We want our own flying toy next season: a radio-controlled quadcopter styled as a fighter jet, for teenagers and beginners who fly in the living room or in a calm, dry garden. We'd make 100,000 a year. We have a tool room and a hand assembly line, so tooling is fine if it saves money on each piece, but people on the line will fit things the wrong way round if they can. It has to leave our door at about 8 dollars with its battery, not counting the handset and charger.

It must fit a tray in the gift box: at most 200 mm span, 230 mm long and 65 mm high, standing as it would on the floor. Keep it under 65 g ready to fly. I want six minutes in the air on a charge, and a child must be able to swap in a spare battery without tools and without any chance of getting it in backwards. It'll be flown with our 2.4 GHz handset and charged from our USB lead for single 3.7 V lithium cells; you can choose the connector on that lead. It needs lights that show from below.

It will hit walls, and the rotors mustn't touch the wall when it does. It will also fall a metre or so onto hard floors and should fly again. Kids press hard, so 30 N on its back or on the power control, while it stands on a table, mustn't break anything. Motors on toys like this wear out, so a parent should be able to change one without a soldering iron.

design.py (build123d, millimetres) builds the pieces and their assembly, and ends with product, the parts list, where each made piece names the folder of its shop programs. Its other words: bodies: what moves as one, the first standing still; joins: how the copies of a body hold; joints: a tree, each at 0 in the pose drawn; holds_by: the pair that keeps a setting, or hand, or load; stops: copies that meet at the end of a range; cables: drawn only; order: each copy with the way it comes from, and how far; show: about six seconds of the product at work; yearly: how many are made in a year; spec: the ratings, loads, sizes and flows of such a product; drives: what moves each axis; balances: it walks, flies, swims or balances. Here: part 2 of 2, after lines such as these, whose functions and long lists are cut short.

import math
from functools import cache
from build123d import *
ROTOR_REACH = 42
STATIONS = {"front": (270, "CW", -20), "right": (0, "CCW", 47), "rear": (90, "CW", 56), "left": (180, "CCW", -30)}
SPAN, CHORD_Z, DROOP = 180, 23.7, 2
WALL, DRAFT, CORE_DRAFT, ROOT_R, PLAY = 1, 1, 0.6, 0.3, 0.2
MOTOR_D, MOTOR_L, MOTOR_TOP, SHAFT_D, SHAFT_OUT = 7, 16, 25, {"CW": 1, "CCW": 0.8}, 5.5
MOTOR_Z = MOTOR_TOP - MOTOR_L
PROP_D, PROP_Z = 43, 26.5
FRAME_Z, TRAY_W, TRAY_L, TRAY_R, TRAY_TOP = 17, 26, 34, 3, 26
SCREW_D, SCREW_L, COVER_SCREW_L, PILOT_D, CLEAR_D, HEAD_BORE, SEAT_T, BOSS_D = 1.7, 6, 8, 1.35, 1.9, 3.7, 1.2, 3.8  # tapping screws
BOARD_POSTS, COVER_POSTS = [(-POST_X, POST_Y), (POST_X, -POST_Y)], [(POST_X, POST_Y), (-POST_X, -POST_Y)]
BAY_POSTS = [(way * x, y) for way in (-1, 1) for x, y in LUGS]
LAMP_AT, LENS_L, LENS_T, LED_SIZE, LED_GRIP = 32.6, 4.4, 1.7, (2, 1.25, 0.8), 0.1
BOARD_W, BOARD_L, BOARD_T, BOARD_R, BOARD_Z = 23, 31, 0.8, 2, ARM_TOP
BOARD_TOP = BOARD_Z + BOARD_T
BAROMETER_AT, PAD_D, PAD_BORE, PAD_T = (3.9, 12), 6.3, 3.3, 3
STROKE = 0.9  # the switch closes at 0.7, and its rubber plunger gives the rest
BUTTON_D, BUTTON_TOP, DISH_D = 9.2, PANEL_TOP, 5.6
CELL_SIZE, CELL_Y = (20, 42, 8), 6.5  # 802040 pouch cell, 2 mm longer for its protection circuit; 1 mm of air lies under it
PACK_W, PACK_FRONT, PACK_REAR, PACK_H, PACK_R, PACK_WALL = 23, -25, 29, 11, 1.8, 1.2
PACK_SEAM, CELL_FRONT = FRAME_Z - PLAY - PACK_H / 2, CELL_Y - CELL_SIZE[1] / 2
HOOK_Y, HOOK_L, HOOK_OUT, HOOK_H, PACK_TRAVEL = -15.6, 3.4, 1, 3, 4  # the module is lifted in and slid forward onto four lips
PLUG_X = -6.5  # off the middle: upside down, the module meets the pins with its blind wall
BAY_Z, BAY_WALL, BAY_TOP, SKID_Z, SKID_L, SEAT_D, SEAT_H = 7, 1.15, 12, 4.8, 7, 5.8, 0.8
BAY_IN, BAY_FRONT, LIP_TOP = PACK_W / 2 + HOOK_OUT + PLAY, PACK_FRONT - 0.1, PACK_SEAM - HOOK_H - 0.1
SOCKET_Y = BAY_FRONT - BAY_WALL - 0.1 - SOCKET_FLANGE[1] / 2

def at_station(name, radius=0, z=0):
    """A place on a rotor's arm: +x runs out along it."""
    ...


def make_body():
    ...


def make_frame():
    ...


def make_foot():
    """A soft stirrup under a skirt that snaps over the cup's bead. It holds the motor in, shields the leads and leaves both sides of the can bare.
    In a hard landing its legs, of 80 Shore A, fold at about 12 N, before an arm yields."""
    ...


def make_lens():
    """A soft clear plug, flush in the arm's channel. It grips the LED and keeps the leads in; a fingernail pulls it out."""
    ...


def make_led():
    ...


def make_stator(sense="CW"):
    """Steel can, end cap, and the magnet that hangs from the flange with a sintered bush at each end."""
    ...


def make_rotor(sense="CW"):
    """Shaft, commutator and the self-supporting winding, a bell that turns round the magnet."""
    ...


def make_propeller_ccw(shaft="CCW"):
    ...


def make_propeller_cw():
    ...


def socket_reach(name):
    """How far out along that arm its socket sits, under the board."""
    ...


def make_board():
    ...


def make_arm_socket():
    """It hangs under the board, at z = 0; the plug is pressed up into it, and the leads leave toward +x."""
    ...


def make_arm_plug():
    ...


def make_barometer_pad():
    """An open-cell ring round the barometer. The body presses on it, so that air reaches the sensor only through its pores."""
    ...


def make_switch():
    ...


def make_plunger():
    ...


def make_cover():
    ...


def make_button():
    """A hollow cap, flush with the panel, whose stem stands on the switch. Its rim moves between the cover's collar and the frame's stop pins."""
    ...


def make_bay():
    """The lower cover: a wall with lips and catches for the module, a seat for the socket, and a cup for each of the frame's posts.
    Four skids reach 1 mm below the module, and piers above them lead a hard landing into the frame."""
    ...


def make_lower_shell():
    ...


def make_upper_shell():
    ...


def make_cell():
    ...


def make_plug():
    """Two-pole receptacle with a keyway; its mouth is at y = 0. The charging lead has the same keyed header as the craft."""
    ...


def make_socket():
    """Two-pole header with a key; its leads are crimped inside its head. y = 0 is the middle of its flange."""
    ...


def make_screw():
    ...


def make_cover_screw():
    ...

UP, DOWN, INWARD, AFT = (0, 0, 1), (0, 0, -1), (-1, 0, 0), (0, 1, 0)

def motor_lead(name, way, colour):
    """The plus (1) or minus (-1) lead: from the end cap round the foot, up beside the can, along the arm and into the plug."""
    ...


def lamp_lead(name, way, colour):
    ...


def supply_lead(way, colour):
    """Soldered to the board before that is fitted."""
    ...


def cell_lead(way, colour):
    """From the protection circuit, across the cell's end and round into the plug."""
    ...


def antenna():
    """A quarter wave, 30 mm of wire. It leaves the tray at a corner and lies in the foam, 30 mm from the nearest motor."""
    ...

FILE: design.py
if __name__ == "__main__":
    stator, rotor = ({sense: make(sense) for sense in SHAFT_D} for make in (make_stator, make_rotor))
    foot, lens, led, screw = make_foot(), make_lens(), make_led(), make_screw()
    cw, ccw, cover_screw, arm_socket, arm_plug = make_propeller_cw(), make_propeller_ccw(), make_cover_screw(), make_arm_socket(), make_arm_plug()
    pair = {sense: [name for name in STATIONS if STATIONS[name][1] == sense] for sense in ("CW", "CCW")}
    hub = lambda name: Pos(at_station(name, ROTOR_REACH, PROP_Z).position) * Rot(0, 0, STATIONS[name][2])
    assembly = Compound(children=[
        Location() * make_body(),  # Body-1
        Location() * make_frame(),  # Frame-1
        Location() * make_cover(),  # Spine cover-1
        Location() * make_button(),  # Power button-1
        *[at_station(name, ROTOR_REACH, MOTOR_Z) * stator["CW"] for name in pair["CW"]],  # Motor CW
        *[at_station(name, ROTOR_REACH, MOTOR_Z) * rotor["CW"] for name in pair["CW"]],  # Motor rotor CW
        *[at_station(name, ROTOR_REACH, MOTOR_Z) * stator["CCW"] for name in pair["CCW"]],  # Motor CCW
        *[at_station(name, ROTOR_REACH, MOTOR_Z) * rotor["CCW"] for name in pair["CCW"]],  # Motor rotor CCW
        *[hub(name) * cw for name in pair["CW"]],  # Propeller CW
        *[hub(name) * ccw for name in pair["CCW"]],  # Propeller CCW
        *[at_station(name, ROTOR_REACH) * foot for name in STATIONS],  # Foot
        *[at_station(name, LAMP_AT, FRAME_Z) * lens for name in STATIONS],  # Lamp lens
        *[at_station(name, LAMP_AT, FRAME_Z + LENS_T - LED_SIZE[2]) * led for name in STATIONS],  # LED
        Pos(0, 0, BOARD_Z) * make_board(),  # Flight board-1
        *[at_station(name, socket_reach(name), BOARD_Z) * arm_socket for name in STATIONS],  # Arm socket
        *[at_station(name, socket_reach(name), BOARD_Z) * arm_plug for name in STATIONS],  # Arm plug
        Pos(*BAROMETER_AT, BOARD_TOP) * make_barometer_pad(),  # Barometer pad-1
        Pos(0, 0, BOARD_TOP) * make_switch(),  # Power switch-1
        Pos(0, 0, BOARD_TOP) * make_plunger(),  # Switch plunger-1
        Location() * make_bay(),  # Battery bay-1
        Pos(PLUG_X, SOCKET_Y, LIP_TOP) * make_socket(),  # Battery socket-1
        Pos(0, 0, PACK_SEAM) * make_lower_shell(),  # Lower battery shell-1
        Pos(0, 0, PACK_SEAM) * make_upper_shell(),  # Upper battery shell-1
        Pos(0, CELL_Y, PACK_SEAM + PACK_H / 2 - WALL - CELL_SIZE[2]) * make_cell(),  # Cell-1
        Pos(PLUG_X, PACK_FRONT, PACK_SEAM) * make_plug(),  # Battery plug-1
        *[Pos(x, y, BOARD_TOP) * screw for x, y in BOARD_POSTS],  # Screw
        *[Pos(x, y, BOARD_Z - SEAT_T) * Rot(180, 0, 0) * cover_screw for x, y in COVER_POSTS],  # Cover screw
        *[Pos(x, y, BAY_Z) * Rot(180, 0, 0) * screw for x, y in BAY_POSTS],  # Screw
    ])


def drive_copy(piece, name):
    """The copy of a motor part or propeller at that station."""
    return f"{piece} {STATIONS[name][1]}-{1 if name in ('front', 'right') else 2}"


def moulded(folder, material="ABS", finish="black plastic"):
    return {"folder": folder, "material": material, "finish": finish}


def motor(sense, grams):
    return {"bought": f"coreless brushed DC motor 716, 3.7 V 2 A, 17000 rpm/V, {SHAFT_D[sense]} mm shaft, {sense}", "material": "steel", "finish": "nickel steel", "grams": grams}


TACT_SWITCH = "tactile switch SMD 4.7 x 3.5 x 2.5 with a rubber plunger, 15 V 20 mA, 3.5 N, 0.7 mm travel"
LEAD_COLOURS = {"CW": ("red", "blue"), "CCW": ("white", "black")}  # plus, minus
NUMBERS = range(1, len(STATIONS) + 1)

product = {
    "name": "Foam jet quadcopter",
    "yearly": 100000,
    "pieces": {
        "Body": moulded("body", "foam", "#202226 foam"),  # EPP beads in a steam chest, 14 g lighter than in this foam
        "Frame": moulded("frame"),
        "Spine cover": moulded("spine_cover", finish="#2a2d31 plastic"),
        "Power button": moulded("power_button", finish="#2a2d31 plastic"),
        "Battery bay": moulded("battery_bay"),
        "Lower battery shell": moulded("lower_battery_shell"),
        "Upper battery shell": moulded("upper_battery_shell"),
        "Propeller CW": moulded("propeller_cw", "PP", "#33363a plastic"),
        "Propeller CCW": moulded("propeller_ccw", "PP", "#33363a plastic"),
        "Foot": moulded("foot", "TPE", "black rubber"),
        "Lamp lens": moulded("lamp_lens", "TPE", "clear"),
        "Barometer pad": {"folder": "barometer_pad", "material": "foam", "finish": "dark grey foam"},
        "Flight board": {"folder": "flight_board", "material": "FR4", "finish": "green"},
        "Motor CW": motor("CW", 2.3), "Motor rotor CW": motor("CW", 0.6),
        "Motor CCW": motor("CCW", 2.3), "Motor rotor CCW": motor("CCW", 0.6),
        "LED": {"bought": "pre-wired SMD LED 0805, 3 V 20 mA", "material": "epoxy", "finish": "white plastic", "grams": 0.01},
        "Power switch": {"bought": TACT_SWITCH, "material": "steel", "finish": "nickel steel", "grams": 0.05},
        "Switch plunger": {"bought": TACT_SWITCH, "material": "silicone", "finish": "black plastic", "grams": 0.01},
        "Arm socket": {"bought": "keyed SMD socket Molex Pico-EZmate 78171-0004, 4 poles at 1.2 mm, 2.5 A", "material": "PA6", "finish": "white plastic", "grams": 0.05},
        "Arm plug": {"bought": "keyed crimp plug Molex Pico-EZmate 78172-0004, 4 poles at 1.2 mm, 2.5 A", "material": "PA6", "finish": "black plastic", "grams": 0.04},
        "Cell": {"bought": "LiPo pouch cell 802040, 3.7 V 500 mAh 25C, with a protection circuit that cuts out at 15 A and by its own thermistor", "material": "aluminium", "finish": "aluminium", "grams": 13.5},
        "Battery plug": {"bought": "keyed battery connector receptacle, 2 poles, 1.5 mm pins at 2.5 mm, 15 A", "material": "PA6", "finish": "white plastic", "grams": 0.25},
        "Battery socket": {"bought": "keyed battery connector pin header, 2 poles, 1.5 mm pins at 2.5 mm, 15 A", "material": "PA6", "finish": "white plastic", "grams": 0.3},
        "Screw": {"bought": f"TAPPING {SCREW_D}x{SCREW_L}"},
        "Cover screw": {"bought": f"TAPPING {SCREW_D}x{COVER_SCREW_L}"},
    },
    "bodies": {"airframe": ["Frame-1"],
               **{f"{name} rotor": [drive_copy("Motor rotor", name), drive_copy("Propeller", name)] for name in STATIONS},
               "button": ["Power button-1", "Switch plunger-1"]},
    "joins": [*[[drive_copy("Motor", name), "Frame-1", "press"] for name in STATIONS],
              *[[drive_copy("Propeller", name), drive_copy("Motor rotor", name), "press"] for name in STATIONS],
              *[[f"Foot-{n}", drive_copy("Motor", name), "press"] for n, name in zip(NUMBERS, STATIONS)],
              *[[f"Foot-{n}", "Frame-1", "snap"] for n in NUMBERS],
              *[[f"Lamp lens-{n}", "Frame-1", "snap"] for n in NUMBERS],
              *[[f"LED-{n}", f"Lamp lens-{n}", "press"] for n in NUMBERS],
              *[[f"Arm socket-{n}", "Flight board-1", "solder"] for n in NUMBERS],
              *[[f"Arm plug-{n}", f"Arm socket-{n}", "press"] for n in NUMBERS],
              ["Power switch-1", "Flight board-1", "solder"],
              ["Barometer pad-1", "Flight board-1", "glue"],  # self-adhesive
              ["Cell-1", "Upper battery shell-1", "glue"],  # double-sided tape
              ["Power button-1", "Switch plunger-1", "rests"],
              ["Upper battery shell-1", "Lower battery shell-1", "weld"],  # ultrasonic
              ["Lower battery shell-1", "Battery bay-1", "snap"]],
    "joints": [*[{"name": f"{name} rotor", "type": "hinge", "on": "airframe", "moves": f"{name} rotor", "at": list(at_station(name, ROTOR_REACH, MOTOR_TOP).position),
                  "axis": [0, 0, 1 if sense == "CCW" else -1]} for name, (_, sense, _) in STATIONS.items()],
               {"name": "power button", "type": "slide", "on": "airframe", "moves": "button", "at": [0, 0, BUTTON_TOP], "axis": [0, 0, -1], "range": [0, STROKE],
                "holds_by": ["Power switch-1", "Switch plunger-1"]}],
    "stops": [{"joint": "power button", "at": 0, "between": ["Power button-1", "Spine cover-1"]},
              {"joint": "power button", "at": STROKE, "between": ["Power button-1", "Frame-1"]}],
    # Direct drive, 0.56 mN m per ampere: 1.1 A and 0.6 mN m in a hover, 1.9 A at 35,000 rpm, where a rotor lifts 24 g. The peak is the board's limit of 2.5 A.
    "drives": [{"joint": f"{name} rotor", "by": [drive_copy("Motor", name), drive_copy("Motor rotor", name)], "rated": 0.0007, "peak": 0.0014, "speed": 210000} for name in STATIONS],
    "balances": True,
    # Rails: VBAT, 3.7 V from the cell (12.5 A) through its protection, plug and socket (15 A), on two 22 AWG leads to J1: 4.5 A in a hover, 7.7 A at full speed, 10 A at the limit.
    #        +3V0, 3 V 40 mA from regulator U5, for the processor U1, radio U2, inertial sensor U3 and barometer U4.
    # Motors: front, right, rear and left plug into J3 to J6 by two 30 AWG leads; low-side MOSFETs Q1 to Q4 (5 A, 20 A in pulses), diodes D1 to D4, capacitors C18 to C21.
    #         A blocked winding would draw 4.5 A. U1 reads shunts R18 to R21, holds each motor's mean to 2.5 A, and stops all four after 0.2 s at that limit.
    # Lamps: one LED in each arm, 13 mA each, by MOSFET Q5; two 32 AWG leads to the same plug.
    # Arm plugs, front and rear: pole 1 motor minus (blue) to its MOSFET, 2 motor plus (red) and 3 lamp plus (yellow) on VBAT, 4 lamp minus (white).
    #            In the wings: pole 1 lamp plus (yellow) and 2 motor plus (white) on VBAT, 3 motor minus (black) to its MOSFET, 4 lamp minus (white).
    #            A motor on the wrong arm has both leads on VBAT. U1 finds no current in its shunt and starts none of the four.
    # Power button: SW1 carries no load; it enables U5, and the processor holds it on. Antenna: a wire on J2, in its own slot of the foam.
    # Stop: a radio command, a lost link or the button turns Q1 to Q4 off; without U5 their gates are pulled low.
    "cables": [*[motor_lead(name, way, colour) for name in STATIONS for way, colour in zip((1, -1), LEAD_COLOURS[STATIONS[name][1]])],
               *[lamp_lead(name, way, colour) for name in STATIONS for way, colour in ((1, "yellow"), (-1, "white"))],
               *[lead(way, colour) for lead in (supply_lead, cell_lead) for way, colour in ((1, "red"), (-1, "black"))],
               antenna()],
    "order": [
        {"put": ["Frame-1"]},
        {"group": "board", "steps": [{"put": ["Flight board-1"]}, {"put": [f"Arm socket-{n}" for n in NUMBERS], "from": DOWN, "travel": 5},
                                     {"put": ["Power switch-1", "Switch plunger-1"], "from": UP, "travel": 5}, {"put": ["Barometer pad-1"], "from": UP, "travel": 5}]},
        {"put": ["@board"], "from": UP, "travel": 15},  # the antenna and the battery's leads are soldered on before; the header hangs ahead of the tray
        {"put": ["Screw-1", "Screw-2"], "from": UP, "travel": 15},
        *[{"put": [drive_copy("Motor", name), drive_copy("Motor rotor", name)], "from": DOWN, "travel": 25} for name in STATIONS],
        {"put": [f"Foot-{n}" for n in NUMBERS], "from": DOWN, "travel": 18},
        {"put": [f"Arm plug-{n}" for n in NUMBERS], "from": DOWN, "travel": 16},  # each comes crimped to its motor and LED
        *[step for n in NUMBERS for step in ({"group": f"lamp {n}", "steps": [{"put": [f"Lamp lens-{n}"]}, {"put": [f"LED-{n}"], "from": UP, "travel": 5}]},
                                             {"put": [f"@lamp {n}"], "from": DOWN, "travel": 22})],
        {"group": "bay", "steps": [{"put": ["Battery bay-1"]}, {"put": ["Battery socket-1"], "from": UP, "travel": 12}]},
        {"put": ["@bay"], "from": DOWN, "travel": 22},
        {"put": ["Screw-3", "Screw-4", "Screw-5", "Screw-6"], "from": DOWN, "travel": 15},
        {"put": ["Body-1"], "from": UP, "travel": 30},
        {"put": ["Power button-1"], "from": UP, "travel": 20},
        {"put": ["Spine cover-1"], "from": UP, "travel": 20},
        {"put": ["Cover screw-1", "Cover screw-2"], "from": DOWN, "travel": 25},
        {"put": [drive_copy("Propeller", name) for name in STATIONS], "from": UP, "travel": 15},
        {"group": "battery", "steps": [{"put": ["Upper battery shell-1"]}, {"put": ["Cell-1", "Battery plug-1"], "from": DOWN, "travel": 12},
                                       {"put": ["Lower battery shell-1"], "from": DOWN, "travel": 12}]},
        {"put": ["@battery"], "path": [[0, PACK_TRAVEL, 0], [0, 0, -20]]}],
    "show": [{"move": {"power button": STROKE}, "seconds": 0.4},
             {"light": True, "move": {"power button": 0}, "seconds": 0.4},
             {"move": {f"{name} rotor": 720 for name in STATIONS}, "seconds": 1.5},
             {"move": {f"{name} rotor": 4320 for name in STATIONS}, "seconds": 3.7, "steady": True}],
    "spec": {"size": [SPAN, 208, 56], "grams": 55, "volts": 3.7, "watts": 15, "run_hours": 0.1,
             "loads": [{"on": "Spine cover-1", "newtons": 30, "way": DOWN}, {"joint": "power button", "newtons": 30}]},
}
